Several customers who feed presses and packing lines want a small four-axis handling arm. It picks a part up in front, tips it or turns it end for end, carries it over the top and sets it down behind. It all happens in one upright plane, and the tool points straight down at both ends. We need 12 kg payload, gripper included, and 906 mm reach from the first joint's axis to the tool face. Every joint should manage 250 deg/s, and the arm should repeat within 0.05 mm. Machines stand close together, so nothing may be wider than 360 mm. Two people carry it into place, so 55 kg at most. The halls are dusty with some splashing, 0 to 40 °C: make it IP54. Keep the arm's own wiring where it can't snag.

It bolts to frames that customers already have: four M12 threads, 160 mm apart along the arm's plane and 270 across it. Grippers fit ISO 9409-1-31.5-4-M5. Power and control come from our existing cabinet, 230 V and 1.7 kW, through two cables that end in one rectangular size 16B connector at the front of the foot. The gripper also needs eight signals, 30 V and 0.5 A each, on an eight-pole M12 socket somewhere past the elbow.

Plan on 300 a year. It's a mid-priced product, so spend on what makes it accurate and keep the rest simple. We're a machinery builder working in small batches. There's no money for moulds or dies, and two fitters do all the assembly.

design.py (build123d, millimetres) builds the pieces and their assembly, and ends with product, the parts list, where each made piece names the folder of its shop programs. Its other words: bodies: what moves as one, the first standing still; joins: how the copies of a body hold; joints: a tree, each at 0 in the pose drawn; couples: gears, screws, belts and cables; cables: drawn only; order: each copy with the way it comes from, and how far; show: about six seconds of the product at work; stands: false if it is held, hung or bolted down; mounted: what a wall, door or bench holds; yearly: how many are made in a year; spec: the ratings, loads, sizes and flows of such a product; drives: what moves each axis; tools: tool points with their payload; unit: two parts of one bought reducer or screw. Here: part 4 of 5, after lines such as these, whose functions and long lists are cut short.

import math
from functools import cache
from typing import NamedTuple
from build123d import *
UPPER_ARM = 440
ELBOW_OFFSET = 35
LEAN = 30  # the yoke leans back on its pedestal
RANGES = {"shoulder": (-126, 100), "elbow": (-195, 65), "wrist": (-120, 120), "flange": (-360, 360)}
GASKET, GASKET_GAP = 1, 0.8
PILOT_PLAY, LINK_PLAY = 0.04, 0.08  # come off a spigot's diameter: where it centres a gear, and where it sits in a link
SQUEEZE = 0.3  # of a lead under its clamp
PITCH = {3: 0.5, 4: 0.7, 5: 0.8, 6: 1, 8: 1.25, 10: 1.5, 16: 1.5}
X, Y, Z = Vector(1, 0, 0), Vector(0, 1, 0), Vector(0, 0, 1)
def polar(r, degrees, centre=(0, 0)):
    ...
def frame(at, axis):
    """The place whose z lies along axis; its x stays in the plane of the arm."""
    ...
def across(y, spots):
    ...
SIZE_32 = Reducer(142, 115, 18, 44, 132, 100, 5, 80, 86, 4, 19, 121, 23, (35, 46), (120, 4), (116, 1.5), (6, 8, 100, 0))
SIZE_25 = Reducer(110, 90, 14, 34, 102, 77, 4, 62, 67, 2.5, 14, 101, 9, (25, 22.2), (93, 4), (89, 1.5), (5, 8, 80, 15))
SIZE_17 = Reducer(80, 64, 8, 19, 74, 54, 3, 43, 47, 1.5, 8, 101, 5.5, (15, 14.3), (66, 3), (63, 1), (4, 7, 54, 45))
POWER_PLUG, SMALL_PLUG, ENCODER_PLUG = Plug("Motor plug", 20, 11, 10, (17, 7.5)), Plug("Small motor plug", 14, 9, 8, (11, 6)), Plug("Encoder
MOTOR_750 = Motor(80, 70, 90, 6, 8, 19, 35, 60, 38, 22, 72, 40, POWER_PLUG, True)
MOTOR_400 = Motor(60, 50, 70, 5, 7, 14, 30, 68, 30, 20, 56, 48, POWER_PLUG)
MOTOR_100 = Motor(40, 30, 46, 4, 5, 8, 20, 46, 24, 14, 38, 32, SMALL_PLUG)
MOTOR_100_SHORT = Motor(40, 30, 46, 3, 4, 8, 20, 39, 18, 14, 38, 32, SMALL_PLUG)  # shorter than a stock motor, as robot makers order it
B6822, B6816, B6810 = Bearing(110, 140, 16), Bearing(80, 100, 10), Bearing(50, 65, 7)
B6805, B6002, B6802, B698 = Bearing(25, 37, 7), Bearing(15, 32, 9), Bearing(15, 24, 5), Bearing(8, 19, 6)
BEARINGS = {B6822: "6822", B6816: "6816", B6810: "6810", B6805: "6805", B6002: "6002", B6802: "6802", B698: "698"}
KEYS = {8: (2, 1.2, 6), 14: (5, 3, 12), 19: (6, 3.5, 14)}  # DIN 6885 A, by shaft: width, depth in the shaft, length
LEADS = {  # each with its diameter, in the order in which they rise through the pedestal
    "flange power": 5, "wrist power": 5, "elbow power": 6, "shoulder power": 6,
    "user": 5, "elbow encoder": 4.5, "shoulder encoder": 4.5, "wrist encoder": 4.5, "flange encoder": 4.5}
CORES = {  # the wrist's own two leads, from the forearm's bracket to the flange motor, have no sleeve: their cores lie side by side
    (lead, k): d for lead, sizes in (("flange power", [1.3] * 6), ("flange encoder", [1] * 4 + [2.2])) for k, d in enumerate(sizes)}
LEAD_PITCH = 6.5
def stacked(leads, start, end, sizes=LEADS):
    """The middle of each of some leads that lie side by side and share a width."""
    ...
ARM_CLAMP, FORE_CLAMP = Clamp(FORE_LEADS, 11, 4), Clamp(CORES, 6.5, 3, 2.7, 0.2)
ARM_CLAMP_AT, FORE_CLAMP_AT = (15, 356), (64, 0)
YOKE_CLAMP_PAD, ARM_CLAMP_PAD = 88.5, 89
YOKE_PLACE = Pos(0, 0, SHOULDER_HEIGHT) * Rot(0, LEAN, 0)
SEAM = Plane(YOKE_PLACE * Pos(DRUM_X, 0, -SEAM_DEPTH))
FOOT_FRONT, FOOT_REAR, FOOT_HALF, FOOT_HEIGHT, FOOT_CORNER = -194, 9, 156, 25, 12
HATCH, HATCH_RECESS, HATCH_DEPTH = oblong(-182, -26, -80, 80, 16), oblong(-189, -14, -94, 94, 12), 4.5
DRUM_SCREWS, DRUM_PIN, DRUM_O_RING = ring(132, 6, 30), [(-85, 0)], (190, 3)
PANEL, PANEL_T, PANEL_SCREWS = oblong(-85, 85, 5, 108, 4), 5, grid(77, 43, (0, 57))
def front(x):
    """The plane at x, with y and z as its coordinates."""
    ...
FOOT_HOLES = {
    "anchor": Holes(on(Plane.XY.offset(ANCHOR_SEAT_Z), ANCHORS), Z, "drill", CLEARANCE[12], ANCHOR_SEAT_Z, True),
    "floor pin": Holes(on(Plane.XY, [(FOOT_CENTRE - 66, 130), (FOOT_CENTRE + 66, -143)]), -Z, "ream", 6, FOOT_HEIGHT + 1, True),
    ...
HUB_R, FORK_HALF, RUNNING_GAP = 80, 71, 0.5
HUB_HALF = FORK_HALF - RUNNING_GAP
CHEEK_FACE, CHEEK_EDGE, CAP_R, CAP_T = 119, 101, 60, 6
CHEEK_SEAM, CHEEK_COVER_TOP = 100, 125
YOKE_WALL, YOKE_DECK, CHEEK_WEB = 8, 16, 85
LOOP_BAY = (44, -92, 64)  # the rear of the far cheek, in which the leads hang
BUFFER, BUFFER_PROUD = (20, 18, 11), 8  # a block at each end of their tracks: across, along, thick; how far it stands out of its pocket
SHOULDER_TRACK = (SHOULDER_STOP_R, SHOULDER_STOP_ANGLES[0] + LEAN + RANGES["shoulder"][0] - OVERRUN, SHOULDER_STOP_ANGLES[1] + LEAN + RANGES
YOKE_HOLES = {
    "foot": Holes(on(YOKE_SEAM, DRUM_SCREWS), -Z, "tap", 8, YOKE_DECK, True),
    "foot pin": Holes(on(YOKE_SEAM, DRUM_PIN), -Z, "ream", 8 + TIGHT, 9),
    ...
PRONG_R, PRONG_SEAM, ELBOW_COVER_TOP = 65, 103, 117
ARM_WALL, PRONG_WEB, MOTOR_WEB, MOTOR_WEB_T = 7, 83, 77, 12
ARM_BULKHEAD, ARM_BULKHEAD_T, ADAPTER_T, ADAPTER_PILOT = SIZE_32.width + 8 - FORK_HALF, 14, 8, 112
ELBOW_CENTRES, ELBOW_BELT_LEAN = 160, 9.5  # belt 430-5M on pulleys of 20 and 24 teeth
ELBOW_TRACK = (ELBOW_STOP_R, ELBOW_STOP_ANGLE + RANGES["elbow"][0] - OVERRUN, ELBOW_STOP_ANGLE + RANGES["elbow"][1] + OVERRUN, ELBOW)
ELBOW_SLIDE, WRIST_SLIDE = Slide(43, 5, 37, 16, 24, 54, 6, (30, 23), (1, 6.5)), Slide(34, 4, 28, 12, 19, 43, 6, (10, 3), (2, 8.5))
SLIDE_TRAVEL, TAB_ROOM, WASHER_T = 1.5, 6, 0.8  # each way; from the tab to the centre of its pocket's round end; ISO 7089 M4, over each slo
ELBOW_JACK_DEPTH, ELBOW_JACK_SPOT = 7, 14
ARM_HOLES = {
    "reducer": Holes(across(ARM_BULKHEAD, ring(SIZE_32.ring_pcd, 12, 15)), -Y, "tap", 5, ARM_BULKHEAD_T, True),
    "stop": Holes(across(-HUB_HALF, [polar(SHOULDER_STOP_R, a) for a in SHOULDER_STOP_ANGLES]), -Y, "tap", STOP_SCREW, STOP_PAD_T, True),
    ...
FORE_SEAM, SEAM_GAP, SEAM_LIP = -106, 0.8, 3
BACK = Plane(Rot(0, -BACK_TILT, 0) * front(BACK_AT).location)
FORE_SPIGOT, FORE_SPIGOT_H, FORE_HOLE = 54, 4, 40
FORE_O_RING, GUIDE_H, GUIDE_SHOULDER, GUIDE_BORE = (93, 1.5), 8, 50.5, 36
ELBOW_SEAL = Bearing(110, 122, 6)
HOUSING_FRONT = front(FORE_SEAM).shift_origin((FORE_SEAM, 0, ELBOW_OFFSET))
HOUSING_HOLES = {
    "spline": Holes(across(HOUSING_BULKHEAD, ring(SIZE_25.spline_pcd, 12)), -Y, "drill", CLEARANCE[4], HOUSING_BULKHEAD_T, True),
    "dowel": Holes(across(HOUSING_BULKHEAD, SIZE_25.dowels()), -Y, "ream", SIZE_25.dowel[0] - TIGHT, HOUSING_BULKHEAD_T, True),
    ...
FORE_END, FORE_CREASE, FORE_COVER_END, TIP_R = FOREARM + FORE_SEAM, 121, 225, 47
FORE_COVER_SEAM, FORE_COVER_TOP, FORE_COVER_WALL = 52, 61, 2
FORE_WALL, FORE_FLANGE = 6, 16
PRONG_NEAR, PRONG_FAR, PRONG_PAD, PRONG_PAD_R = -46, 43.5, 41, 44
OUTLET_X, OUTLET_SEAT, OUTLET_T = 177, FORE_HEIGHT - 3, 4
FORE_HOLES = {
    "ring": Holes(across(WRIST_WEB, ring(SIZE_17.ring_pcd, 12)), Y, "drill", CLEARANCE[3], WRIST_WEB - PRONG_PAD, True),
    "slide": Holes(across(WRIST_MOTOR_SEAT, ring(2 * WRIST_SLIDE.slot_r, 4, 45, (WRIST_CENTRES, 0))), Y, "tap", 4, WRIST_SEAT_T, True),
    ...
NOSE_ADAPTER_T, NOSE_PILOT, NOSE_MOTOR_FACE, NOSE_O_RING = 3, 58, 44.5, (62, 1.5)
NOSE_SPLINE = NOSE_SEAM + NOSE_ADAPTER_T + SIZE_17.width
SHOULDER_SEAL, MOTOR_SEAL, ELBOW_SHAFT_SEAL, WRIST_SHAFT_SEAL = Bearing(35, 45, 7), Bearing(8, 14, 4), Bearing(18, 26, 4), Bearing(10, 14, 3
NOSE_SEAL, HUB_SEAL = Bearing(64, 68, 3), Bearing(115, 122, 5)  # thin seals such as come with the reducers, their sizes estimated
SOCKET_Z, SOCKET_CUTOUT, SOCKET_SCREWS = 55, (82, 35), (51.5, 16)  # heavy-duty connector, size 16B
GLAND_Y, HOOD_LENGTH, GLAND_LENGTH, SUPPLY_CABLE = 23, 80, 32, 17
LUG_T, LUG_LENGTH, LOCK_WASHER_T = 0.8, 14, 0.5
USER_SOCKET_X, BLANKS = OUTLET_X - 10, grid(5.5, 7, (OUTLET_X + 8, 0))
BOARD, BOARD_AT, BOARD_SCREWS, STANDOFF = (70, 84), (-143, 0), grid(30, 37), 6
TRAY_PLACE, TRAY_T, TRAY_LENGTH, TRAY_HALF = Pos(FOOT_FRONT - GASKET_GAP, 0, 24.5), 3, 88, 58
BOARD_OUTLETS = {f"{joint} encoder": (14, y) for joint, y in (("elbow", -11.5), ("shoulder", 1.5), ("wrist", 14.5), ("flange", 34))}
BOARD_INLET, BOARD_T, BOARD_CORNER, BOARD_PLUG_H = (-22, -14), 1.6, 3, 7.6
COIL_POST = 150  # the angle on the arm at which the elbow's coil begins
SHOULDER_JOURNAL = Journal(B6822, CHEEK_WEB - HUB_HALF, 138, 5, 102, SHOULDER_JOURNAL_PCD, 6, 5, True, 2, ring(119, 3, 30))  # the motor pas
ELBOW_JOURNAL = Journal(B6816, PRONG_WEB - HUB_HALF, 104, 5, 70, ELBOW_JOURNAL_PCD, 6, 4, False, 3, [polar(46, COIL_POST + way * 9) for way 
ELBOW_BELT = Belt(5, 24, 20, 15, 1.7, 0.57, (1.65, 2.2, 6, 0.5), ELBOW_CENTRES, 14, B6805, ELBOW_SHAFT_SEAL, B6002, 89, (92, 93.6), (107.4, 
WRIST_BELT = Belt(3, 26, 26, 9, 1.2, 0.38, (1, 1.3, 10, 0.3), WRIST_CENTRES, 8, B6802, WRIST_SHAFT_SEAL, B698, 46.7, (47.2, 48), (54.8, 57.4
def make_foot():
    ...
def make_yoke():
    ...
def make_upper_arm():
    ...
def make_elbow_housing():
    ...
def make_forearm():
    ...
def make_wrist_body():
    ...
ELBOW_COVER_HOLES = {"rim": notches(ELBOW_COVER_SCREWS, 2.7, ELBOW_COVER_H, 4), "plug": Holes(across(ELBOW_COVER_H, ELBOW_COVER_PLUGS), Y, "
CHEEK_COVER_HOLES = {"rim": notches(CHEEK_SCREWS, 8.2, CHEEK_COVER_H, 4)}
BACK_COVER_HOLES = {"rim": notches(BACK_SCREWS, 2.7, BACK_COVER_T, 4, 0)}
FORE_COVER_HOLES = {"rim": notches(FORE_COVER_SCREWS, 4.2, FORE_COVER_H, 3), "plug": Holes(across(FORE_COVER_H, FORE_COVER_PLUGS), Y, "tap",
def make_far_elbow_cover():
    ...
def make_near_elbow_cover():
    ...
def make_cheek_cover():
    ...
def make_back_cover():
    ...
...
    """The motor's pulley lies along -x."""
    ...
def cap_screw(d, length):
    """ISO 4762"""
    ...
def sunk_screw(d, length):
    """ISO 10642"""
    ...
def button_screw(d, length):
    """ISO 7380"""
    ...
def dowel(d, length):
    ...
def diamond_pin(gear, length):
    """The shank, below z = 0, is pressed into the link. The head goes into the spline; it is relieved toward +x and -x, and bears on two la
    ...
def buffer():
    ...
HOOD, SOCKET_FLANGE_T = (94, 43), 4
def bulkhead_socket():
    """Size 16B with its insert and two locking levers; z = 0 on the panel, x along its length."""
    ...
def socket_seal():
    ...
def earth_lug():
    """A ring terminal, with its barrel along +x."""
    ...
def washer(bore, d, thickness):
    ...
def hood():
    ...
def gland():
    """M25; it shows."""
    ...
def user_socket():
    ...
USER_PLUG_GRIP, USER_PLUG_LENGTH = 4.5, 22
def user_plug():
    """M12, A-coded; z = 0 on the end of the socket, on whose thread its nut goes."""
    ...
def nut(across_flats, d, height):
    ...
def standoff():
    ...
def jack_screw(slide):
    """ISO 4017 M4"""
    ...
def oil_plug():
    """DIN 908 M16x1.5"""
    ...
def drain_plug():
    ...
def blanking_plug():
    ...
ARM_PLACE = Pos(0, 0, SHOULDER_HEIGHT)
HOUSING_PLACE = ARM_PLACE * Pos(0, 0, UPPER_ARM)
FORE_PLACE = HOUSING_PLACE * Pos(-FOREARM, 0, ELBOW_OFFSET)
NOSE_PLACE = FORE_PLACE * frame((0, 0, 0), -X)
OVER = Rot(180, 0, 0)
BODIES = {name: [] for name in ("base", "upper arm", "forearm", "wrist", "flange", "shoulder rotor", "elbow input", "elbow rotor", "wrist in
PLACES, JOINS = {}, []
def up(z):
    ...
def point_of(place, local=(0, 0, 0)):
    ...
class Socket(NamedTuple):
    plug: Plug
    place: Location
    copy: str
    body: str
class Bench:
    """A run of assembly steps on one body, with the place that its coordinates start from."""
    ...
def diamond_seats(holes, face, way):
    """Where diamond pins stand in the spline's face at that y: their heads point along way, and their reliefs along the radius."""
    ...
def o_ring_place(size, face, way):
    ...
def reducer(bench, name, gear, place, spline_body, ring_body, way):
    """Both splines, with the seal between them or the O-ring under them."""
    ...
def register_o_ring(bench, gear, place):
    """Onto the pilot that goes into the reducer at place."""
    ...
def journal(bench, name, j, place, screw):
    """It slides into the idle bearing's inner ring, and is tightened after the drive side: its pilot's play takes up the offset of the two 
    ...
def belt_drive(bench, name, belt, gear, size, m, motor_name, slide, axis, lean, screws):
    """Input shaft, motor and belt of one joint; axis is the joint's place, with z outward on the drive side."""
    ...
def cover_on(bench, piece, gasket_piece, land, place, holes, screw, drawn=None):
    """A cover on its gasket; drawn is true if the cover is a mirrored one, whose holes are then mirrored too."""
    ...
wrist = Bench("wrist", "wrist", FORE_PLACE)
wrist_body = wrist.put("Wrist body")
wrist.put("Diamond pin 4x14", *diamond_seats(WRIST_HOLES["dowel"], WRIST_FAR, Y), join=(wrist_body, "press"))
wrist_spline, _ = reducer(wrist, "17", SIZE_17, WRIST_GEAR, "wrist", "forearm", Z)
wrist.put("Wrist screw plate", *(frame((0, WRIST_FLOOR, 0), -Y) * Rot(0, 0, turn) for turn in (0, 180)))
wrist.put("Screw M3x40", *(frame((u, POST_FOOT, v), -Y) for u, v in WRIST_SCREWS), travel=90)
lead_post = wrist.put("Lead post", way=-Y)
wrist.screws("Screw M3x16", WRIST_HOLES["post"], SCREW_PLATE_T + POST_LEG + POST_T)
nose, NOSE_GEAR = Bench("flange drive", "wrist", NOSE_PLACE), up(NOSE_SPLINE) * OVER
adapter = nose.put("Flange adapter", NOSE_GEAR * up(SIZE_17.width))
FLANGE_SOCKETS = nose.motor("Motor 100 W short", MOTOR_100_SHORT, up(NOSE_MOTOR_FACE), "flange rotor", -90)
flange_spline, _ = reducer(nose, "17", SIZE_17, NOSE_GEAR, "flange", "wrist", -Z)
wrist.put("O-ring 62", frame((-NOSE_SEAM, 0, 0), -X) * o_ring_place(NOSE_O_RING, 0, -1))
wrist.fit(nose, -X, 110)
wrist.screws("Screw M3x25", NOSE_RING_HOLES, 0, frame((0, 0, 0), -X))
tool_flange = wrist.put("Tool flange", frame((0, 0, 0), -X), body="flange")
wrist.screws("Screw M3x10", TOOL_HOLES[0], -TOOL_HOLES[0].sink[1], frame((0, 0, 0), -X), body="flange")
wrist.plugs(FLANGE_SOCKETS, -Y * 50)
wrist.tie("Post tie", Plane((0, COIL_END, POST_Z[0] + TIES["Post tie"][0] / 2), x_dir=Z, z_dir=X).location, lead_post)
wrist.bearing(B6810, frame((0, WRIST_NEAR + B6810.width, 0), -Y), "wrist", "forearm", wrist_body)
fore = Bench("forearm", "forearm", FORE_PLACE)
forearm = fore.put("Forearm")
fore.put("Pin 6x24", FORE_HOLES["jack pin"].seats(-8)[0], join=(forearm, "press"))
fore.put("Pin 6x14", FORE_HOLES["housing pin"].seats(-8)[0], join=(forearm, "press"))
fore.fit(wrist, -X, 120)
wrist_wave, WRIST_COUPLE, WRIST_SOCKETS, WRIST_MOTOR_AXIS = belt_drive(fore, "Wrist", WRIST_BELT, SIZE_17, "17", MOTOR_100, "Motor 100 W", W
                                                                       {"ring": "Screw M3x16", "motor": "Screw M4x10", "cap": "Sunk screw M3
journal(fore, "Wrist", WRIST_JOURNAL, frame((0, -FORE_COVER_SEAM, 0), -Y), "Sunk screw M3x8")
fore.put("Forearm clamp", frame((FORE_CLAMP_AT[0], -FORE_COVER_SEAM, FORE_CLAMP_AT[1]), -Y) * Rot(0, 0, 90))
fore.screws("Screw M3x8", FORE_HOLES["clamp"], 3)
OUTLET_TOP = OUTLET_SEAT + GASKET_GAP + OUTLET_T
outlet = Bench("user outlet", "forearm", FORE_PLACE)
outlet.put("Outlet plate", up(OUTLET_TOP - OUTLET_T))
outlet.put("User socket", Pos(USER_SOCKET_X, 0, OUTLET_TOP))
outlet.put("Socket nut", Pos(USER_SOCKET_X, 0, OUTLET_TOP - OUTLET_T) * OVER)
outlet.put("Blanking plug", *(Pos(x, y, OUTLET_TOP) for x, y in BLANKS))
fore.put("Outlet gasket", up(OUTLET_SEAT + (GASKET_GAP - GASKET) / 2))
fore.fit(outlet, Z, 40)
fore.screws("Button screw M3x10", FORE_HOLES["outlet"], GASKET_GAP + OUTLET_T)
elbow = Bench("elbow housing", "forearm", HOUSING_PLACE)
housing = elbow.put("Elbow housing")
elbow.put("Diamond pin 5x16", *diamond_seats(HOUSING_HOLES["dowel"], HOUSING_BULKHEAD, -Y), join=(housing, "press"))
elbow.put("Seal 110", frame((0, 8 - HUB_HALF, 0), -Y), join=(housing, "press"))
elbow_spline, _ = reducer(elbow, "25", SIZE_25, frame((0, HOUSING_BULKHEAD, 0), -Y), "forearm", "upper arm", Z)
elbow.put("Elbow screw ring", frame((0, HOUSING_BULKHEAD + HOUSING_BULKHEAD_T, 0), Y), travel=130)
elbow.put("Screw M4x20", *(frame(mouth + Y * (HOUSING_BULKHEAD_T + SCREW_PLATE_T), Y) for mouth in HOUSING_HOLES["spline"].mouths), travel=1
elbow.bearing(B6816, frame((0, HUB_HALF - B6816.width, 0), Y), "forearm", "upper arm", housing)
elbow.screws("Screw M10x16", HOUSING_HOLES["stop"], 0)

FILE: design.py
elbow.put("Lead guide", frame(HOUSING_FRONT.offset(FORE_SPIGOT_H + 0.15).origin, X), way=-Z)
elbow.put("O-ring 93", frame(HOUSING_FRONT.origin, -X) * o_ring_place(FORE_O_RING, 0, -1))
elbow.fit(fore, -X, 40)
elbow.screws("Screw M8x30", HOUSING_HOLES["forearm"], 0, travel=220)
coil_drum = elbow.put("Coil drum", way=Y, travel=130)
elbow.screws("Screw M3x8", HOUSING_HOLES["drum"], SPOOL_BASE_T, travel=130)

# The upper arm takes the shoulder's adapter, reducer and idle bearing in its hub.
arm, SHOULDER_GEAR = Bench("upper arm", "upper arm", ARM_PLACE), frame((0, -FORK_HALF, 0), Y)
upper_arm = arm.put("Upper arm")
arm.put("Pin 6x24", ARM_HOLES["jack pin"].seats(-ELBOW_JACK_DEPTH)[0], join=(upper_arm, "press"))
arm.buffers(ELBOW_TRACK, upper_arm)
adapter = arm.put("Shoulder adapter", SHOULDER_GEAR * up(SIZE_32.width), way=-Z, travel=90)
arm.put("Seal 35", SHOULDER_GEAR * up(SIZE_32.width + adapter_tip(SIZE_32)), way=-Z, join=(adapter, "press"))
register_o_ring(arm, SIZE_32, SHOULDER_GEAR)
_, shoulder_hat = reducer(arm, "32", SIZE_32, SHOULDER_GEAR, "base", "upper arm", -Z)
arm.screws("Screw M5x45", ARM_HOLES["reducer"], ADAPTER_T + SIZE_32.width - SIZE_32.spline_h, travel=90)
arm.put("Wave generator 32", SHOULDER_GEAR, way=-Z, body="shoulder rotor")
arm.bearing(B6822, frame((0, HUB_HALF - B6822.width, 0), Y), "upper arm", "base", upper_arm)
arm.screws("Screw M10x16", ARM_HOLES["stop"], 0)

# The line: foot and yoke; the upper arm, which the pilot plug locates at once; the shoulder's motor and journal; then the elbow.
line = Bench("line", "base")
foot = line.put("Foot")
line.put("Pin 8x16", FOOT_HOLES["yoke pin"].seats(-8)[0], join=(foot, "press"))
line.put("O-ring 190", SEAM.location * o_ring_place(DRUM_O_RING, 0, -1))
LUG_PLACE = Plane(FOOT_HOLES["earth"].mouths[0], x_dir=-SEAM.x_dir, z_dir=-SEAM.z_dir).location * up(LOCK_WASHER_T)
for piece, z in (("Lock washer", -LOCK_WASHER_T), ("Earth lug", 0), ("Earth screw", LUG_T)):
    line.put(piece, LUG_PLACE * up(z), travel=130)
yoke = line.put("Yoke", YOKE_PLACE)
line.screws("Screw M8x30", FOOT_HOLES["yoke"], 0, travel=160)
line.place, PLUG_PLACE = YOKE_PLACE, frame((0, -CHEEK_WEB, 0), -Y)
line.buffers(SHOULDER_TRACK, yoke)
line.fit(arm, Z, 260)
pilot = Bench("pilot plug", "base", YOKE_PLACE * PLUG_PLACE)
pilot.put("Pilot plug")
pilot.put("O-ring 82", o_ring_place(PLUG_O_RING, PLUG_SEAT, 1), way=-Z)
pilot.screws("Drain plug", PLUG_HOLES[3], 0)
line.fit(pilot, -Y, 70)
line.put("Pin 6x30", YOKE_HOLES["dowel"].seats(FORK_HALF - CHEEK_WEB - SIZE_32.dowel[1])[0], join=(yoke, "press"))
line.put("Diamond pin 6x30", diamond_seats(YOKE_HOLES["dowel"], -FORK_HALF, Y)[1], way=-Z, join=(yoke, "press"))
line.screws("Screw M5x30", PLUG_HOLES[0], 0, PLUG_PLACE)
drive = Bench("shoulder motor", "upper arm", ARM_PLACE * SHOULDER_GEAR * up(SIZE_32.width + SHOULDER_MOTOR_FACE) * OVER)
SHOULDER_SOCKETS = drive.motor("Motor 750 W", MOTOR_750, Location(), "shoulder rotor")
drive.key(MOTOR_750.shaft, up(motor_key(MOTOR_750)), "shoulder rotor")
line.fit(drive, Y, 200)
line.place = ARM_PLACE
line.screws("Screw M6x18", SHOULDER_ADAPTER_HOLES[1], MOTOR_750.flange, SHOULDER_GEAR * up(SIZE_32.width), 160, "upper arm")
line.put("Screw M6x16", SHOULDER_GEAR * up(wave_web(SIZE_32)) * OVER, body="shoulder rotor", travel=110)
line.place, place = YOKE_PLACE, frame((0, -CHEEK_FACE - GASKET_GAP, 0), -Y)
line.screws("Oil plug", PLUG_HOLES[2], 0, PLUG_PLACE)
journal(line, "Shoulder", SHOULDER_JOURNAL, frame((0, CHEEK_WEB, 0), Y), "Sunk screw M5x12")
tray = line.put("Yoke clamp", way=Y)
for size, screw in ((4, "Sunk screw M4x10"), (3, "Sunk screw M3x6")):
    line.screws(screw, YOKE_CLAMP_HOLES[size], 0)
line.put("Cap gasket", place * up(-(GASKET_GAP + GASKET) / 2))
line.put("Shoulder cap", place)
line.screws("Sunk screw M3x12", CAP_HOLES, 0, place)
line.place, line.body = ARM_PLACE, "upper arm"
line.fit(elbow, Z, 200)
elbow_wave, ELBOW_COUPLE, ELBOW_SOCKETS, ELBOW_MOTOR_AXIS = belt_drive(line, "Elbow", ELBOW_BELT, SIZE_25, "25", MOTOR_400, "Motor 400 W", ELBOW_SLIDE, frame((0, 0, UPPER_ARM), -Y), 90 + ELBOW_BELT_LEAN,
                                                                       {"ring": "Screw M4x30", "motor": "Screw M5x12", "cap": "Sunk screw M5x12", "jack": "Long jack screw"})
journal(line, "Elbow", ELBOW_JOURNAL, frame((0, PRONG_WEB, UPPER_ARM), Y), "Screw M4x12")

# The harness goes into the finished arm while all covers are off. Its finished leads are drawn down from the forearm's window to the foot; their ends
# there, crimped contacts and flat plugs, pass every bore, and every holder is open on one side. The elbow's coil is wound through the housing's back window,
# and the shoulder's loop is laid in its tray from the side. Each joint has a clamp or a tie on both its links.
line.place, line.body = FORE_PLACE, "forearm"
USER_PLUG_PLACE = Pos(USER_SOCKET_X, 0, OUTLET_TOP - 12)
line.put("User plug", USER_PLUG_PLACE)
line.along(-Z * 12, -Y * 80)
line.plugs(WRIST_SOCKETS, -Y * 50)
junction = Bench("socket bracket", "forearm", FORE_PLACE)
bracket = junction.put("Socket bracket")
BRACKET_SOCKETS = {lead: Socket(plug, FORE_PLACE * place, junction.put(plug.name.replace("plug", "socket"), place, way=-Z, travel=25, join=(bracket, "snap")), "forearm") for lead, (plug, place) in LEAD_SOCKETS.items()}
junction.tie("Bracket tie", Plane((BRACKET_TIE, TONGUE[0] + TIES["Bracket tie"][1] / 2, 0), x_dir=Z, z_dir=X).location, bracket)
line.fit(junction, -X, 45)
line.along(-X * 45, -Y * 60)
line.screws("Screw M3x8", FORE_HOLES["bracket"], BRACKET_T)
line.plugs(BRACKET_SOCKETS, -Y * 50)
line.place, (tie_length, _) = HOUSING_PLACE, TIES["Coil tie"]
line.tie("Coil tie", toward(SPOOL_TIE) * Pos(SPOOL_R - SPOOL_WALL + tie_length / 2, SPOOL_Y[1], 0), coil_drum)
line.body = "upper arm"
coil_post = line.put("Coil post", way=Y)
line.screws("Screw M3x8", holder_holes(ELBOW_JOURNAL), SPOOL_BASE_T, frame((0, PRONG_WEB, 0), Y))
line.tie("Coil tie", toward(COIL_POST) * Pos(SPOOL_R - SPOOL_WALL + tie_length / 2, SPOOL_Y[0], 0), coil_post)
line.place = ARM_PLACE
line.put("Arm clamp", frame((ARM_CLAMP_AT[0], ARM_CLAMP_PAD, ARM_CLAMP_AT[1]), Y))
line.screws("Screw M4x12", ARM_HOLES["clamp"], 6.5)
line.plugs(ELBOW_SOCKETS, Y * 110)
collar, (tie_length, tie_height) = line.put("Lead collar", way=Y), TIES["Loop tie"]
line.put("Screw M3x8", *(frame(spot, Y) for spot in across(MOTOR_TAIL + COLLAR_BASE_T, COLLAR_SCREWS)))
line.plugs(SHOULDER_SOCKETS, Y * 50)
line.tie("Loop tie", toward(COLLAR_TIE) * Pos(COLLAR_R - LOOP_WALL + tie_length / 2, LOOP_FLOOR + tie_height / 2, 0), collar)
line.place, line.body = YOKE_PLACE, "base"
line.tie("Loop tie", toward(FENCE_FRONT + 180) * Pos(tie_length / 2 - FENCE_R - LOOP_WALL, LOOP_FLOOR + tie_height / 2, -YOKE_TIE), tray)

# The covers, then the connector with its board, and the hatch.
cover_on(line, "Cheek cover", "Cheek gasket", CHEEK_SEAM, Pos(0, CHEEK_SEAM + GASKET_GAP, 0), CHEEK_COVER_HOLES, "Screw M4x16")
line.place, line.body = ARM_PLACE, "upper arm"
for way, name in ((1, "Far"), (-1, "Near")):
    cover_on(line, f"{name} elbow cover", "Elbow gasket", way * PRONG_SEAM, Pos(0, way * (PRONG_SEAM + GASKET_GAP), 0), ELBOW_COVER_HOLES, "Screw M4x10", way < 0)
line.place, line.body, back = HOUSING_PLACE, "forearm", BACK.offset(GASKET_GAP).location * Rot(90, 0, 0) * Rot(0, 180, 0)
line.put("Back gasket", BACK.offset((GASKET_GAP - GASKET) / 2).location)
line.put("Back cover", back, way=Y)
line.screws("Screw M4x10", BACK_COVER_HOLES["rim"], -BACK_COVER_HOLES["rim"].sink[1], back)
line.place = FORE_PLACE
for way, turn in ((1, Location()), (-1, OVER)):
    cover_on(line, "Forearm cover", "Forearm gasket", way * FORE_COVER_SEAM, turn * Pos(0, FORE_COVER_SEAM + GASKET_GAP, 0), FORE_COVER_HOLES, "Screw M3x10")
line.place, line.body = Location(), "base"
PANEL_FACE, HATCH_FACE = FOOT_FRONT - GASKET_GAP - PANEL_T, HATCH_DEPTH - GASKET_GAP - HATCH_T
SOCKET_PLACE = Plane((PANEL_FACE - GASKET_GAP, 0, SOCKET_Z), x_dir=Y, z_dir=-X).location
panel = Bench("connector panel", "base")
panel.put("Panel", front(PANEL_FACE).location)
panel.put("Socket seal", SOCKET_PLACE * up(-(GASKET_GAP + GASKET) / 2))
panel.unit([("Bulkhead socket", SOCKET_PLACE, "base"), ("Hood", SOCKET_PLACE, "base"), *(("Gland", SOCKET_PLACE * Pos(x, 0, HOOD_LENGTH), "base") for x in (GLAND_Y, -GLAND_Y))])
for screw, way in (("Screw M4x10", 1), ("Screw M4x18", -1)):
    panel.put(screw, *(frame((PANEL_FACE - GASKET_GAP - SOCKET_FLANGE_T, y, z), -X) for y, z in SOCKET_HOLES if way * (z - SOCKET_Z) > 0), travel=130)
BOARD_PLACE = Pos(*BOARD_AT, TRAY_PLACE.position.Z + TRAY_T + STANDOFF)
panel.put("Board tray", TRAY_PLACE, way=X)
panel.screws("Nut M4", TRAY_EARS, 0, TRAY_PLACE)
panel.screws("Standoff", TRAY_POSTS, 0, TRAY_PLACE)
panel.put("Battery board", BOARD_PLACE)
panel.put("Screw M3x6", *(BOARD_PLACE * Pos(u, v, BOARD_T) for u, v in BOARD_SCREWS))
line.put("Panel gasket", front(FOOT_FRONT - (GASKET_GAP + GASKET) / 2).location, way=-Z)
line.fit(panel, -X, 110)
line.screws("Button screw M4x12", FOOT_HOLES["panel"], GASKET_GAP + PANEL_T)
line.put("Hatch gasket", up(HATCH_DEPTH - (GASKET_GAP + GASKET) / 2), way=-Z)
line.put("Hatch", up(HATCH_FACE), way=-Z)
line.screws("Sunk screw M4x10", FOOT_HOLES["hatch"], GASKET_GAP + HATCH_T)

def cable(d, finish, corners):
    """A cable along corners (body, point, radius), each of which is rounded; by 3.2 d where no radius is given. Corners that crowd each other share their side."""
    points = [Vector(point) for _, point, _ in corners]
    sides = [b - a for a, b in zip(points, points[1:])]
    turns = [math.radians(a.get_angle(b)) for a, b in zip(sides, sides[1:])]
    wanted = [0, *((radius or 3.2 * d) * math.tan(turn / 2) for (_, _, radius), turn in zip(corners[1:], turns)), 0]
    room = [span.length / (a + b) for span, a, b in zip(sides, wanted, wanted[1:])]
    through = [(corners[0][0], points[0], sides[0].normalized())]
    for k, turn in enumerate(turns, 1):
        body, way, onward = corners[k][0], sides[k - 1].normalized(), sides[k].normalized()
        reach, inward, steps = wanted[k] * min(1, room[k - 1], room[k]), (onward - way * way.dot(onward)).normalized(), math.ceil(math.degrees(turn) / 32)
        for t in (turn * step / steps for step in range(steps + 1)):
            spot = points[k] - way * reach + (way * math.sin(t) + inward * (1 - math.cos(t))) * (reach / math.tan(turn / 2))
            through += [(body, spot, way * math.cos(t) + inward * math.sin(t))] * ((spot - through[-1][1]).length > d / 5)
    through.append((corners[-1][0], points[-1], sides[-1].normalized()))
    return {"d": d, "finish": finish, "through": [[body, [round(v, 2) for v in point], [round(v, 4) for v in way]] for body, point, way in through]}


def run(body, place, *points, radius=0):
    return [(body, point_of(place, point), radius) for point in points]


def wind(body, place, *stations, centre=(0, 0)):
    """The corners of a line about a pitch axis, which goes evenly from one station (angle, radius, y) to the next."""
    corners = []
    for start, end in zip(stations, stations[1:]):
        count = math.ceil(abs(end[0] - start[0]) / 60)
        for k in range(count):
            angle, r, y = (a + (b - a) * (k + 0.5) / count for a, b in zip(start, end))
            u, v = polar(r / math.cos(math.radians((end[0] - start[0]) / count / 2)), angle, centre)
            corners += run(body, place, (u, y, v), radius=r)
    return corners


def into_plug(socket, straight, radius=0):
    return run(socket.body, socket.place, (0, 0, socket.plug.height + straight), (0, 0, socket.plug.height), radius=radius)


def jacket(lead):
    return "green plastic" if "encoder" in lead else "orange plastic" if "power" in lead else "grey plastic"


SOCKET_BACK = PANEL_FACE - GASKET_GAP + 14
# Each lead makes a loop in the foot, so that the panel can be drawn out with its board: the y where it starts, the y where it turns, and its height.
LOOPS = {"flange power": (34, -52, 77), "wrist power": (27, -57.5, 71.5), "elbow power": (19.5, -63.5, 65.5), "shoulder power": (11, -70, 59), "user": (3, -76, 53),
         **{lead: (y, 75 + 4.8 * k, 74 - 5.5 * k) for k, (lead, (_, y)) in enumerate(BOARD_OUTLETS.items())}}
LOOP_X, LOOP_DEPTH, RISER_X, RISER_Y = -158, -214, -8, 10
LOOP_RISE = {OUTER_R: 41, INNER_R: 48}  # as drawn, the centre of each layer's bend lies so far above the centre of the bay
SPOOL_ENTRY, SPOOL_EXIT = 18.5, 215  # how far from the elbow's axis the centre of the bend onto the post lies; where the leads leave the drum


def to_the_collar(lead):
    """From the socket or the board, through foot and yoke, and round the shoulder's loop to the tie on the collar."""
    (y, loop, z), riser = LOOPS[lead], RISER_X + LEAD_PITCH * list(LEADS).index(lead)
    start = point_of(BOARD_PLACE, (*BOARD_OUTLETS[lead], BOARD_PLUG_H)) if lead in BOARD_OUTLETS else (SOCKET_BACK, y, min(z, SOCKET_Z + 13))
    way = run("base", Location(), start, *((start[0] if lead in BOARD_OUTLETS else LOOP_X, along, z) for along in (y, loop)))
    r, y = (INNER_R, INNER_LAYER[lead]) if lead in INNER_LAYER else (OUTER_R, OUTER_LAYER[lead])
    fence, bend, depth = r + FENCE_R - LOOP_OUTSIDE, y - LOOP_FLOOR + 14, LOOP_DEPTH + 0.9 * (z - SOCKET_Z)
    entry = point_of(toward(FENCE_FRONT), (fence, y, LOOP_ENTRY + bend))
    way += run("base", YOKE_PLACE, (riser, loop, depth), (riser, RISER_Y, depth), (riser, RISER_Y, entry[2]), (entry[0], FORK_HALF - 5, entry[2])) + run("base", YOKE_PLACE, entry, radius=bend)
    centre = polar(LOOP_RISE[r], FENCE_REAR + 90, LOOP_BAY)
    lands = math.degrees(math.atan2(centre[1], centre[0])) + 270
    way += wind("base", YOKE_PLACE, (FENCE_FRONT, fence, y), (FENCE_REAR, fence, y)) + wind("base", YOKE_PLACE, (FENCE_REAR + 360, r, y), (lands, r, y), centre=centre)
    return way + wind("upper arm", ARM_PLACE, (lands - LEAN, r, y), (COLLAR_TIE, r, y)), r, y


def to_the_shoulder_motor(kind, d, r, y):
    """In past the end of the drum, and down to the plug."""
    socket, bend = SHOULDER_SOCKETS[kind], 3.2 * d
    turn, top = REAR_PLUG_ANGLES[kind] + 45, max(y, MOTOR_TAIL + socket.plug.height + bend + 0.3)
    way = wind("upper arm", ARM_PLACE, (COLLAR_TIE, r, y), (turn + 14, r, top)) if turn + 16 < COLLAR_TIE else []
    u, v = polar(r / math.cos(math.radians(14)), turn)
    return way + run("upper arm", ARM_PLACE, (u, top, v), radius=bend) + into_plug(socket, top - MOTOR_TAIL - socket.plug.height, bend)


def through_the_hub(lead, r, y):
    """Down through the comb, along the motor, and up into the arm; each turns up behind the one before it."""
    bend, depth = 3.7 * LEADS[lead], 40 - 6 * list(COMB).index(lead)
    reach, start = bend / math.cos(math.radians(15)), COMB[lead] + math.degrees(bend / r)
    way = wind("upper arm", ARM_PLACE, (COLLAR_TIE, r, y), (start, r, y))
    for t in (15, 45, 75):
        ahead, drop = polar(reach, 90 - t)
        u, v = polar(r + (OUTER_R - r) * (t == 75), COMB[lead] + math.degrees((bend - ahead) / r))
        way += run("upper arm", ARM_PLACE, (u, y - bend + drop, v), radius=bend)
    return way + run("upper arm", ARM_PLACE, (u, depth, v), (u + 1, depth, 75)), depth


def round_the_elbow(lead):
    """Through the journal onto the post, round the coil, and off the drum through the guide."""
    r, row = next((r, rows[lead]) for r, rows in SPOOL_LAYERS.items() if lead in rows)
    (first, last), x, bend = (y + row for y in SPOOL_Y), 8 + 0.83 * ARM_CLAMP.offset(lead), r - SPOOL_ENTRY
    tie, wide = SPOOL_TIE - 360 * SPOOL_TURNS, r * SPOOL_SWELL
    start, end = COIL_POST - 20, tie + 20
    at = lambda angle, radius: (angle, radius, first + (last - first) * (angle - start) / (end - start))
    way = run("upper arm", HOUSING_PLACE, (x, 99, -48), (x, 99, -bend), (x, first, -bend)) + wind("upper arm", HOUSING_PLACE, (270, bend, first), (180, bend, first), centre=(-SPOOL_ENTRY, 0))
    way += wind("upper arm", HOUSING_PLACE, (180, r, first), (COIL_POST, r, first), at(start, r), at(start - 120, wide), at((start + end) / 2, wide))
    way += wind("forearm", HOUSING_PLACE, at((start + end) / 2, wide), at(end + 120, wide), at(end, r), (tie, r, last), (SPOOL_EXIT - 360 * SPOOL_TURNS, r, last))
    (u, v), z = polar(r, SPOOL_EXIT), ELBOW_OFFSET + BRACKET_LANES[lead]
    way += run("forearm", HOUSING_PLACE, (u - (z - v) * math.tan(math.radians(SPOOL_EXIT)), last, z), (FORE_SEAM + 6, last + 6, z))
    return way + run("forearm", FORE_PLACE, (FORE_END - FORE_FLANGE - 6, last + 6, BRACKET_LANES[lead]))


def lead_corners(lead):
    """The whole of a lead: to the collar, and on as far as it goes."""
    (way, r, y), (joint, _, kind), d = to_the_collar(lead), lead.partition(" "), LEADS[lead]
    if joint == "shoulder":
        return way + to_the_shoulder_motor(kind, d, r, y)
    hub, depth = through_the_hub(lead, r, y)
    if joint == "elbow":
        return way + hub + run("upper arm", ARM_PLACE, (OUTER_R, depth, 180)) + into_plug(ELBOW_SOCKETS[kind], 30)
    x, y, lane = ARM_CLAMP_AT[0] + ARM_CLAMP.offset(lead), ARM_CLAMP_PAD + (d - SQUEEZE) / 2, BRACKET_LANES[lead]
    way += hub + run("upper arm", ARM_PLACE, (x, depth, 125), (x, 50, 175), (x, 50, 215), (x, y, 305), (x, y, 368))
    way += round_the_elbow(lead) + run("forearm", FORE_PLACE, (BRACKET_TIE + 15, BRACKET_Y, lane))
    if joint == "flange":
        back = BRACKET_SOCKETS[lead].place * up(-SOCKET_DEPTH)
        return way + run("forearm", FORE_PLACE, (BRACKET_TIE - 7, BRACKET_Y, lane)) + run("forearm", back, (0, 0, -6), (0, 0, 0))
    way += run("forearm", FORE_PLACE, (BRACKET_WALL - 8, BRACKET_Y, lane))
    if joint == "wrist":
        return way + into_plug(WRIST_SOCKETS[kind], 16)
    return way + run("forearm", FORE_PLACE * USER_PLUG_PLACE, (0, 0, -50), (0, 0, USER_PLUG_GRIP - USER_PLUG_LENGTH))


def core_corners(core):
    """From the forearm's bracket, under its clamp, round the wrist's coil and past the post to the flange motor."""
    lead, d = core[0], CORES[core]
    inner, outer, beside = COIL_BANDS[lead]
    r, middle = stacked([other for other in CORES if other[0] == lead], inner, outer, CORES)[core], (inner + outer) / 2
    (x0, y0, z0), (x1, y1, z1) = (point_of(FORE_PLACE.inverse() * socket.place, (0, 0, socket.plug.height)) for socket in (BRACKET_SOCKETS[lead], FLANGE_SOCKETS[lead.split()[1]]))
    aside, lane, land, clamp = r - middle, FORE_CLAMP_AT[1] + FORE_CLAMP.offset(core), -FORE_COVER_SEAM - (d - FORE_CLAMP.squeeze) / 2, FORE_CLAMP_AT[0]
    first, last, end = COIL_START + beside, COIL_END + beside, 90 + 360 * COIL_TURNS
    leaves = math.degrees(math.atan2(z1, x1) - math.acos(middle / math.hypot(x1, z1)))
    halfway, (u, v) = (end / 2 + 30, r, (first + last) / 2), polar(aside, leaves, (x1, z1))
    way = run("forearm", FORE_PLACE, (x0, y0, z0 + aside), (x0 - 8, y0, z0 + aside), (160, land, z0 + aside), (145, land, z0 + aside), (100, land, z0 / 3 + aside),
              (clamp + 8, land, lane), (clamp - 8, land, lane), (clamp - 19, first, lane), (20, first, r - 5), radius=8 * d)
    way += wind("forearm", FORE_PLACE, (75, r, first), halfway) + wind("wrist", FORE_PLACE, halfway, (end - 15, r, last), (end + 90 + leaves, r, last))
    return way + run("wrist", FORE_PLACE, (u, last, v), (u, y1, v))


inlet = point_of(BOARD_PLACE, (*BOARD_INLET, BOARD_PLUG_H))
CABLES = [cable(d, jacket(lead), lead_corners(lead)) for lead, d in LEADS.items()] + [cable(d, jacket(core[0]), core_corners(core)) for core, d in CORES.items()]
CABLES += [
    cable(6, "green plastic", run("base", Location(), (SOCKET_BACK, inlet[1], SOCKET_Z + 7), (*inlet[:2], SOCKET_Z + 7), inlet)),
    cable(3, "yellow plastic", run("base", Location(), (SOCKET_BACK, 36, SOCKET_Z + 4), (-173, 42, SOCKET_Z + 4), (-173, 42, 86), (-173, -20, 86), (-150, -20, 88)) + run("base", LUG_PLACE, (LUG_LENGTH + 22, 0, 2), (LUG_LENGTH, 0, 2))),
    *(cable(SUPPLY_CABLE, "white plastic", run("base", Pos(0, 0, SOCKET_Z), (PANEL_FACE - 58, y, 0), (x, y, 0), (x, end, 0), radius=radius))
      for y, x, end, radius in ((GLAND_Y, -408, 146, 85), (-GLAND_Y, -427, 121, 110))),
]


def copies(piece, shape):
    return [place * shape for place in PLACES[piece]]


if __name__ == "__main__":
    assembly = Compound(children=[
        *copies("Foot", make_foot()),  # Foot
        *copies("Yoke", make_yoke()),  # Yoke
        *copies("Upper arm", make_upper_arm()),  # Upper arm
        *copies("Elbow housing", make_elbow_housing()),  # Elbow housing
        *copies("Forearm", make_forearm()),  # Forearm
        *copies("Wrist body", make_wrist_body()),  # Wrist body
        *copies("Cheek cover", make_cheek_cover()),  # Cheek cover
        *copies("Far elbow cover", make_far_elbow_cover()),  # Far elbow cover
        *copies("Near elbow cover", make_near_elbow_cover()),  # Near elbow cover
        *copies("Back cover", make_back_cover()),  # Back cover
        *copies("Forearm cover", make_forearm_cover()),  # Forearm cover
        *copies("Shoulder cap", make_shoulder_cap()),  # Shoulder cap
        *copies("Nose ring", make_nose_ring()),  # Nose ring
        *copies("Panel", make_panel()),  # Panel
        *copies("Hatch", make_hatch()),  # Hatch
        *copies("Outlet plate", make_outlet_plate()),  # Outlet plate
        *copies("Pilot plug", make_pilot_plug()),  # Pilot plug
        *copies("Shoulder adapter", make_shoulder_adapter()),  # Shoulder adapter
        *copies("Flange adapter", make_flange_adapter()),  # Flange adapter
        *copies("Elbow input housing", make_elbow_input_housing()),  # Elbow input housing
        *copies("Wrist input housing", make_wrist_input_housing()),  # Wrist input housing
        *copies("Elbow pulley", make_elbow_pulley()),  # Elbow pulley
        *copies("Elbow motor pulley", make_elbow_motor_pulley()),  # Elbow motor pulley
        *copies("Wrist pulley", make_wrist_pulley()),  # Wrist pulley
        *copies("Elbow pulley cap", make_elbow_pulley_cap()),  # Elbow pulley cap
        *copies("Wrist pulley cap", make_wrist_pulley_cap()),  # Wrist pulley cap
        *copies("Elbow spacer", make_elbow_spacer()),  # Elbow spacer
        *copies("Wrist spacer", make_wrist_spacer()),  # Wrist spacer
        *copies("Tool flange", make_tool_flange()),  # Tool flange
        *copies("Shoulder journal", make_shoulder_journal()),  # Shoulder journal
        *copies("Elbow journal", make_elbow_journal()),  # Elbow journal
        *copies("Wrist journal", make_wrist_journal()),  # Wrist journal
        *copies("Elbow input shaft", make_elbow_input_shaft()),  # Elbow input shaft
        *copies("Wrist input shaft", make_wrist_input_shaft()),  # Wrist input shaft
        *copies("Elbow motor plate", make_elbow_motor_plate()),  # Elbow motor plate
        *copies("Wrist motor plate", make_wrist_motor_plate()),  # Wrist motor plate
        *copies("Elbow screw ring", make_elbow_screw_ring()),  # Elbow screw ring
        *copies("Wrist screw plate", make_wrist_screw_plate()),  # Wrist screw plate
        *copies("Shoulder sleeve", make_shoulder_sleeve()),  # Shoulder sleeve
        *copies("Elbow sleeve", make_elbow_sleeve()),  # Elbow sleeve
        *copies("Wrist sleeve", make_wrist_sleeve()),  # Wrist sleeve
        *copies("Panel gasket", make_panel_gasket()),  # Panel gasket
        *copies("Hatch gasket", make_hatch_gasket()),  # Hatch gasket
        *copies("Outlet gasket", make_outlet_gasket()),  # Outlet gasket
        *copies("Cheek gasket", make_cheek_gasket()),  # Cheek gasket
        *copies("Elbow gasket", make_elbow_gasket()),  # Elbow gasket
        *copies("Back gasket", make_back_gasket()),  # Back gasket
        *copies("Forearm gasket", make_forearm_gasket()),  # Forearm gasket
        *copies("Yoke clamp", make_yoke_clamp()),  # Yoke clamp
        *copies("Arm clamp", make_arm_clamp()),  # Arm clamp
        *copies("Forearm clamp", make_forearm_clamp()),  # Forearm clamp
        *copies("Lead collar", make_lead_collar()),  # Lead collar
        *copies("Coil post", make_coil_post()),  # Coil post
        *copies("Coil drum", make_coil_drum()),  # Coil drum
        *copies("Lead guide", make_lead_guide()),  # Lead guide
        *copies("Socket bracket", make_socket_bracket()),  # Socket bracket
        *copies("Lead post", make_lead_post()),  # Lead post
        *copies("Cap gasket", make_cap_gasket()),  # Cap gasket
        *copies("Board tray", make_board_tray()),  # Board tray
        *copies("Battery board", make_battery_board()),  # Battery board
        *copies("Circular spline 32", circular_spline(SIZE_32)),  # Circular spline 32
        *copies("Flexspline 32", flexspline(SIZE_32)),  # Flexspline 32
        *copies("Wave generator 32", wave_generator(SIZE_32)),  # Wave generator 32
        *copies("Circular spline 25", circular_spline(SIZE_25)),  # Circular spline 25
        *copies("Flexspline 25", flexspline(SIZE_25)),  # Flexspline 25
        *copies("Wave generator 25", wave_generator(SIZE_25, B6805)),  # Wave generator 25
        *copies("Circular spline 17", circular_spline(SIZE_17)),  # Circular spline 17
        *copies("Flexspline 17", flexspline(SIZE_17)),  # Flexspline 17
        *copies("Wave generator 17", wave_generator(SIZE_17, B6802)),  # Wave generator 17
        *copies("Motor 750 W stator", motor_stator(MOTOR_750)),  # Motor 750 W stator
        *copies("Motor 750 W rotor", motor_rotor(MOTOR_750)),  # Motor 750 W rotor
        *copies("Motor 750 W brake", motor_brake(MOTOR_750)),  # Motor 750 W brake
        *copies("Motor 750 W encoder", motor_encoder(MOTOR_750)),  # Motor 750 W encoder
        *copies("Motor 400 W stator", motor_stator(MOTOR_400)),  # Motor 400 W stator
        *copies("Motor 400 W rotor", motor_rotor(MOTOR_400)),  # Motor 400 W rotor
        *copies("Motor 400 W brake", motor_brake(MOTOR_400)),  # Motor 400 W brake
        *copies("Motor 400 W encoder", motor_encoder(MOTOR_400)),  # Motor 400 W encoder
        *copies("Motor 100 W stator", motor_stator(MOTOR_100)),  # Motor 100 W stator
        *copies("Motor 100 W rotor", motor_rotor(MOTOR_100)),  # Motor 100 W rotor
        *copies("Motor 100 W brake", motor_brake(MOTOR_100)),  # Motor 100 W brake
        *copies("Motor 100 W encoder", motor_encoder(MOTOR_100)),  # Motor 100 W encoder
        *copies("Motor 100 W short stator", motor_stator(MOTOR_100_SHORT)),  # Motor 100 W short stator
        *copies("Motor 100 W short rotor", motor_rotor(MOTOR_100_SHORT)),  # Motor 100 W short rotor
        *copies("Motor 100 W short brake", motor_brake(MOTOR_100_SHORT)),  # Motor 100 W short brake
        *copies("Motor 100 W short encoder", motor_encoder(MOTOR_100_SHORT)),  # Motor 100 W short encoder
        *copies("Bearing 6822 outer", bearing_ring(B6822, True)),  # Bearing 6822 outer
        *copies("Bearing 6822 inner", bearing_ring(B6822, False)),  # Bearing 6822 inner
        *copies("Bearing 6816 outer", bearing_ring(B6816, True)),  # Bearing 6816 outer
        *copies("Bearing 6816 inner", bearing_ring(B6816, False)),  # Bearing 6816 inner
        *copies("Bearing 6810 outer", bearing_ring(B6810, True)),  # Bearing 6810 outer
        *copies("Bearing 6810 inner", bearing_ring(B6810, False)),  # Bearing 6810 inner
        *copies("Bearing 6805 outer", bearing_ring(B6805, True)),  # Bearing 6805 outer
        *copies("Bearing 6805 inner", bearing_ring(B6805, False)),  # Bearing 6805 inner
        *copies("Bearing 6002 outer", bearing_ring(B6002, True)),  # Bearing 6002 outer
        *copies("Bearing 6002 inner", bearing_ring(B6002, False)),  # Bearing 6002 inner
        *copies("Bearing 6802 outer", bearing_ring(B6802, True)),  # Bearing 6802 outer
        *copies("Bearing 6802 inner", bearing_ring(B6802, False)),  # Bearing 6802 inner
        *copies("Bearing 698 outer", bearing_ring(B698, True)),  # Bearing 698 outer
        *copies("Bearing 698 inner", bearing_ring(B698, False)),  # Bearing 698 inner
        *copies("Seal 110", lip_seal(ELBOW_SEAL)),  # Seal 110
        *copies("Seal 115", lip_seal(HUB_SEAL)),  # Seal 115
        *copies("Seal 64", lip_seal(NOSE_SEAL)),  # Seal 64
        *copies("Seal 35", lip_seal(SHOULDER_SEAL)),  # Seal 35

        *copies("Seal 18", lip_seal(ELBOW_SHAFT_SEAL)),  # Seal 18
        *copies("Seal 10", lip_seal(WRIST_SHAFT_SEAL)),  # Seal 10
        *copies("Seal 8", lip_seal(MOTOR_SEAL)),  # Seal 8
        *copies("O-ring 190", o_ring(DRUM_O_RING)),  # O-ring 190
        *copies("O-ring 93", o_ring(FORE_O_RING)),  # O-ring 93
        *copies("O-ring 62", o_ring(NOSE_O_RING)),  # O-ring 62
        *copies("O-ring 116", o_ring(SIZE_32.o_ring)),  # O-ring 116
        *copies("O-ring 89", o_ring(SIZE_25.o_ring)),  # O-ring 89
        *copies("O-ring 63", o_ring(SIZE_17.o_ring)),  # O-ring 63
        *copies("O-ring 82", o_ring(PLUG_O_RING)),  # O-ring 82
        *copies("O-ring 69", o_ring(SPLINE_O_RING[SIZE_25])),  # O-ring 69
        *copies("Elbow belt", belt_loop(ELBOW_BELT)),  # Elbow belt
        *copies("Wrist belt", belt_loop(WRIST_BELT)),  # Wrist belt
        *copies("Key 6", keyway(19, 0)),  # Key 6
        *copies("Key 5", keyway(14, 0)),  # Key 5
        *copies("Key 2", keyway(8, 0)),  # Key 2
        *copies("Motor plug", lead_plug(POWER_PLUG)),  # Motor plug
        *copies("Small motor plug", lead_plug(SMALL_PLUG)),  # Small motor plug
        *copies("Encoder plug", lead_plug(ENCODER_PLUG)),  # Encoder plug
        *copies("Small motor socket", lead_socket(SMALL_PLUG)),  # Small motor socket
        *copies("Encoder socket", lead_socket(ENCODER_PLUG)),  # Encoder socket
        *copies("User plug", user_plug()),  # User plug
        *copies("Loop tie", cable_tie(*TIES["Loop tie"])),  # Loop tie
        *copies("Coil tie", cable_tie(*TIES["Coil tie"])),  # Coil tie
        *copies("Bracket tie", cable_tie(*TIES["Bracket tie"])),  # Bracket tie
        *copies("Post tie", cable_tie(*TIES["Post tie"])),  # Post tie
        *copies("Bulkhead socket", bulkhead_socket()),  # Bulkhead socket
        *copies("Hood", hood()),  # Hood
        *copies("Gland", gland()),  # Gland
        *copies("User socket", user_socket()),  # User socket
        *copies("Socket nut", nut(15, 12, 3)),  # Socket nut
        *copies("Blanking plug", blanking_plug()),  # Blanking plug
        *copies("Buffer", buffer()),  # Buffer
        *copies("Standoff", standoff()),  # Standoff
        *copies("Socket seal", socket_seal()),  # Socket seal
        *copies("Earth screw", cap_screw(4, 8)),  # Earth screw
        *copies("Earth lug", earth_lug()),  # Earth lug
        *copies("Lock washer", washer(4.3, 8, LOCK_WASHER_T)),  # Lock washer
        *copies("Oil plug", oil_plug()),  # Oil plug
        *copies("Drain plug", drain_plug()),  # Drain plug
        *copies("Nut M4", nut(7, 4, 3.2)),  # Nut M4
        *copies("Washer M4", washer(4.3, 9, WASHER_T)),  # Washer M4
        *copies("Jack screw", jack_screw(WRIST_SLIDE)),  # Jack screw
        *copies("Long jack screw", jack_screw(ELBOW_SLIDE)),  # Long jack screw
        *copies("Diamond pin 4x14", diamond_pin(SIZE_17, 14)),  # Diamond pin 4x14
        *copies("Diamond pin 5x16", diamond_pin(SIZE_25, 16)),  # Diamond pin 5x16
        *copies("Diamond pin 6x30", diamond_pin(SIZE_32, 30)),  # Diamond pin 6x30
        *copies("Pin 6x14", dowel(6, 14)),  # Pin 6x14
        *copies("Pin 6x24", dowel(6, 24)),  # Pin 6x24
        *copies("Pin 6x30", dowel(6, 30)),  # Pin 6x30
        *copies("Pin 8x16", dowel(8, 16)),  # Pin 8x16
        *copies("Screw M3x6", cap_screw(3, 6)),  # Screw M3x6
        *copies("Screw M3x8", cap_screw(3, 8)),  # Screw M3x8
        *copies("Screw M3x10", cap_screw(3, 10)),  # Screw M3x10
        *copies("Screw M3x16", cap_screw(3, 16)),  # Screw M3x16
        *copies("Screw M3x25", cap_screw(3, 25)),  # Screw M3x25
        *copies("Screw M3x40", cap_screw(3, 40)),  # Screw M3x40
        *copies("Screw M4x10", cap_screw(4, 10)),  # Screw M4x10
        *copies("Screw M4x12", cap_screw(4, 12)),  # Screw M4x12
        *copies("Screw M4x16", cap_screw(4, 16)),  # Screw M4x16
        *copies("Screw M4x18", cap_screw(4, 18)),  # Screw M4x18
        *copies("Screw M4x20", cap_screw(4, 20)),  # Screw M4x20
        *copies("Screw M4x30", cap_screw(4, 30)),  # Screw M4x30
        *copies("Screw M5x12", cap_screw(5, 12)),  # Screw M5x12
        *copies("Screw M5x30", cap_screw(5, 30)),  # Screw M5x30
        *copies("Screw M5x45", cap_screw(5, 45)),  # Screw M5x45
        *copies("Screw M6x16", cap_screw(6, 16)),  # Screw M6x16
        *copies("Screw M6x18", cap_screw(6, 18)),  # Screw M6x18
        *copies("Screw M8x30", cap_screw(8, 30)),  # Screw M8x30
        *copies("Screw M10x16", cap_screw(10, 16)),  # Screw M10x16
        *copies("Sunk screw M3x6", sunk_screw(3, 6)),  # Sunk screw M3x6
        *copies("Sunk screw M3x8", sunk_screw(3, 8)),  # Sunk screw M3x8
        *copies("Sunk screw M3x10", sunk_screw(3, 10)),  # Sunk screw M3x10
        *copies("Sunk screw M3x12", sunk_screw(3, 12)),  # Sunk screw M3x12
        *copies("Sunk screw M4x10", sunk_screw(4, 10)),  # Sunk screw M4x10
        *copies("Sunk screw M5x12", sunk_screw(5, 12)),  # Sunk screw M5x12
        *copies("Button screw M3x10", button_screw(3, 10)),  # Button screw M3x10
        *copies("Button screw M4x12", button_screw(4, 12)),  # Button screw M4x12
        *copies("Button screw M5x6", button_screw(5, 6)),  # Button screw M5x6
    ])

MADE = {
    ("aluminium A356", "white paint"): ["Foot", "Yoke", "Upper arm", "Elbow housing", "Forearm", "Wrist body", "Cheek cover", "Far elbow cover", "Near elbow cover", "Back cover"],
    ("aluminium 6061-T6", "white paint"): ["Forearm cover", "Shoulder cap", "Nose ring", "Panel", "Outlet plate"],
    ("aluminium 6061-T6", "aluminium"): ["Pilot plug", "Shoulder adapter", "Flange adapter", "Elbow input housing", "Wrist input housing", "Elbow pulley", "Elbow motor pulley", "Wrist pulley",
                                         "Elbow pulley cap", "Wrist pulley cap", "Elbow spacer", "Wrist spacer"],
    ("steel C45", "nickel"): ["Tool flange"],
    ("steel C45", "blackened steel"): ["Shoulder journal", "Elbow journal", "Wrist journal", "Elbow input shaft", "Wrist input shaft"],
    ("mild steel S235", "zinc steel"): ["Elbow motor plate", "Wrist motor plate", "Elbow screw ring", "Wrist screw plate", "Board tray", "Hatch"],
    ("acetal (POM)", "white plastic"): ["Shoulder sleeve", "Elbow sleeve", "Wrist sleeve", "Lead guide"],
    ("rubber NBR", "light grey rubber"): ["Panel gasket", "Hatch gasket", "Outlet gasket", "Cheek gasket", "Elbow gasket", "Back gasket", "Forearm gasket", "Cap gasket"],
    ("PA12", "grey plastic"): ["Yoke clamp", "Arm clamp", "Forearm clamp", "Lead collar", "Coil post", "Coil drum", "Socket bracket", "Lead post"],
    ("FR4", "green plastic"): ["Battery board"],
}
pieces = {name: {"folder": name.lower().replace(" ", "_"), "material": material, "finish": finish} for (material, finish), names in MADE.items() for name in names}


def bought(name, what, material, finish, grams=None, threads=None):
    pieces[name] = {"bought": what, "material": material, "finish": finish, **({"grams": grams} if grams else {}), **({"threads": threads} if threads else {})}


def thread(male, d, pitch, z0, z1):
    return {"male": male, "d": d, "pitch": pitch, "from": [0, 0, z0], "to": [0, 0, z1]}


for size, gear, what, grams in (("32", SIZE_32, "32-120, 281 N m mean, 459 peak, 7000 rpm in oil", (1250, 1400, 450)), ("25", SIZE_25, "25-100, 140 N m mean, 204 peak, 5600 rpm in grease, ring with blind threads only", (600, 650, 200)),
                                ("17", SIZE_17, "17-100 short, 27 N m mean, 37 peak, 7300 rpm in grease", (170, 190, 50))):
    what = f"strain wave reducer, hat type with crossed roller bearing and two dowel holes, size {what}"
    bought(f"Circular spline {size}", what, "alloy steel 42CrMo4", "steel", grams[0], spline_holes(gear).threads())
    bought(f"Flexspline {size}", what, "alloy steel 42CrMo4", "steel", grams[1], ring_holes(gear).threads())
    bought(f"Wave generator {size}", what, "alloy steel 42CrMo4", "blackened steel", grams[2])
for name, m, torque, grams in (("750 W", MOTOR_750, 2.39, (1500, 600, 700, 100)), ("400 W", MOTOR_400, 1.27, (900, 320, 420, 60)), ("100 W", MOTOR_100, 0.32, (300, 90, 170, 30)), ("100 W short", MOTOR_100_SHORT, 0.32, (250, 80, 130, 30))):
    what = f"AC servo motor 200 V {name}, {torque} N m, 6500 rpm, with 24 V brake and 23-bit absolute encoder"
    bought(f"Motor {name} stator", what, "electrical steel M270-35A", "black paint", grams[0])
    bought(f"Motor {name} rotor", what, "steel C45", "steel", grams[1], motor_hole(m).threads())
    bought(f"Motor {name} brake", what, "mild steel S235", "dark grey paint", grams[2], brake_holes(m).threads())
    bought(f"Motor {name} encoder", what, "PBT-GF30", "#a02820 plastic", grams[3])
for b, grams in ((B6822, 500), (B6816, 150), (B6810, 52), (B6805, 22), (B6002, 30), (B6802, 7), (B698, 7)):
    for part, share in (("outer", 0.6), ("inner", 0.4)):
        bought(f"Bearing {BEARINGS[b]} {part}", f"ball bearing {BEARINGS[b]}-2RS{' C3' * (b.bore >= 50)}, {b.bore} x {b.d} x {b.width}", "bearing steel 100Cr6", "steel", round(grams * share, 1))
for rubber, seals in (("NBR", (HUB_SEAL, ELBOW_SEAL, NOSE_SEAL, WRIST_SHAFT_SEAL, MOTOR_SEAL)), ("FKM", (SHOULDER_SEAL, ELBOW_SHAFT_SEAL))):
    for s in seals:
        bought(f"Seal {s.bore}", f"radial lip seal {s.bore} x {s.d} x {s.width}, {rubber}", f"rubber {rubber}", "black rubber")
for size in (DRUM_O_RING, FORE_O_RING, NOSE_O_RING, PLUG_O_RING, SIZE_32.o_ring, SIZE_25.o_ring, SIZE_17.o_ring, *SPLINE_O_RING.values()):
    pieces[f"O-ring {size[0]}"] = {"bought": f"ORING {size[0]}x{size[1]}"}
for width, _, length in KEYS.values():
    bought(f"Key {width}", f"parallel key DIN 6885 A {width} x {width} x {length}", "steel C45", "steel")
for gear, length in ((SIZE_32, 30), (SIZE_25, 16), (SIZE_17, 14)):
    d, head = gear.dowel[:2]
    bought(f"Diamond pin {d}x{length}", f"diamond locating pin without shoulder, {d} m6 x {length}, head {d - PILOT_PLAY:g} x {head}, hardened and ground", "tool steel O1", "steel")
bought("Elbow belt", "toothed belt HTD 430-5M-15", "rubber CR", "black rubber", 25)
bought("Wrist belt", "toothed belt HTD 348-3M-9", "rubber CR", "black rubber", 8)
for plug, what, grams in ((POWER_PLUG, "motor {}, 4 poles 250 V 15 A and a brake pair", 8), (SMALL_PLUG, "motor {}, 4 poles 250 V 5 A and a brake pair", 4), (ENCODER_PLUG, "encoder {}, 7 poles, 30 V 1 A", 3)):
    for end in ("plug", "socket")[:1 + (plug is not POWER_PLUG)]:
        bought(plug.name.replace("plug", end), "keyed and latching " + what.format(end), "PA6 V0", "black plastic", grams)
bought("User plug", "cable plug M12, A-coded, 8 poles, 30 V 2 A", "brass C360", "nickel", 12, [thread(False, 12, 1, USER_PLUG_GRIP, 0)])
for name in TIES:
    bought(name, f"cable tie 100 x {TIE_W}", "PA6", "black plastic")
    pieces[name]["flexible"] = True
for name, grams in (("Bulkhead socket", 260), ("Hood", 330), ("Gland", 45)):
    bought(name, "heavy-duty modular connector set 16B, 16 poles 400 V 16 A and 50 poles 50 V 4 A, with hood and two M25 glands", "aluminium A380", "light grey paint", grams)
bought("User socket", "panel feed-through M12, 8 poles, 30 V 2 A", "brass C360", "nickel", 18, [thread(True, 12, 1, 0, -12)])
bought("Socket nut", "panel nut M12x1", "brass C360", "nickel", 2, [thread(False, 12, 1, 0, 3)])
bought("Blanking plug", "sealing screw plug M4", "brass C360", "nickel", 1, [thread(True, 4, PITCH[4], 0, -OUTLET_T)])
bought("Buffer", "buffer block {} x {} x {}, polyurethane 55 Shore D".format(*BUFFER), "TPU", "white plastic", 4)
bought("Standoff", "hexagon spacer M3 x 6, male and female", "brass C360", "brass", 1, [thread(True, 3, PITCH[3], 0, -TRAY_T), thread(False, 3, PITCH[3], STANDOFF, 1)])
bought("Socket seal", "flange gasket for connector 16B, 1 thick", "rubber NBR", "black rubber")
bought("Oil plug", "screw plug DIN 908 M16x1.5 with seal", "mild steel S235", "zinc steel", 22, [thread(True, 16, PITCH[16], 0, -12)])
bought("Drain plug", "screw plug M8 with seal", "mild steel S235", "zinc steel", 5, [thread(True, 8, PITCH[8], 0, -8)])
bought("Earth lug", "ring terminal M4, 1.5 mm2", "copper", "tin")
bought("Lock washer", "serrated lock washer DIN 6798 A 4.3", "spring steel", "zinc steel")
pieces.update({"Earth screw": {"bought": "ISO4762 M4x8", "finish": "zinc steel"}, "Nut M4": {"bought": "ISO4032 M4"}})
pieces.update({name: {"bought": f"ISO4017 M4x{slide.jack[0]}"} for name, slide in (("Jack screw", WRIST_SLIDE), ("Long jack screw", ELBOW_SLIDE))})
for name in PLACES:
    kind, _, size = name.rpartition(" ")
    if standard := {"Screw": "ISO4762", "Sunk screw": "ISO10642", "Button screw": "ISO7380", "Washer": "ISO7089", "Pin": "ISO2338"}.get(kind):
        pieces[name] = {"bought": f"{standard} {size}", "finish": "steel" if kind == "Pin" else "zinc steel"}


def hinge(name, fixed, moving, place, axis, **words):
    return {"name": name, "type": "hinge", "on": fixed, "moves": moving, "at": point_of(place), "axis": tuple(axis), **words}


product = {
    "name": "Four-axis handling arm, 12 kg, 906 mm",
    "yearly": 300,
    "pieces": pieces,
    "bodies": BODIES,
    "joins": JOINS,
    "joints": [
        hinge("shoulder", "base", "upper arm", ARM_PLACE, -Y, range=RANGES["shoulder"]),
        hinge("elbow", "upper arm", "forearm", HOUSING_PLACE, -Y, range=RANGES["elbow"]),
        hinge("wrist", "forearm", "wrist", FORE_PLACE, -Y, range=RANGES["wrist"]),
        hinge("flange", "wrist", "flange", NOSE_PLACE * up(NOSE_SPLINE), -X, range=RANGES["flange"]),
        hinge("shoulder rotor", "upper arm", "shoulder rotor", ARM_PLACE, -Y),
        hinge("elbow input", "upper arm", "elbow input", HOUSING_PLACE * Pos(0, -PRONG_WEB, 0), -Y),
        hinge("elbow rotor", "upper arm", "elbow rotor", ELBOW_MOTOR_AXIS, -Y),
        hinge("wrist input", "forearm", "wrist input", FORE_PLACE * Pos(0, PRONG_PAD, 0), -Y),
        hinge("wrist rotor", "forearm", "wrist rotor", WRIST_MOTOR_AXIS, -Y),
        hinge("flange rotor", "wrist", "flange rotor", NOSE_PLACE, -X),
    ],
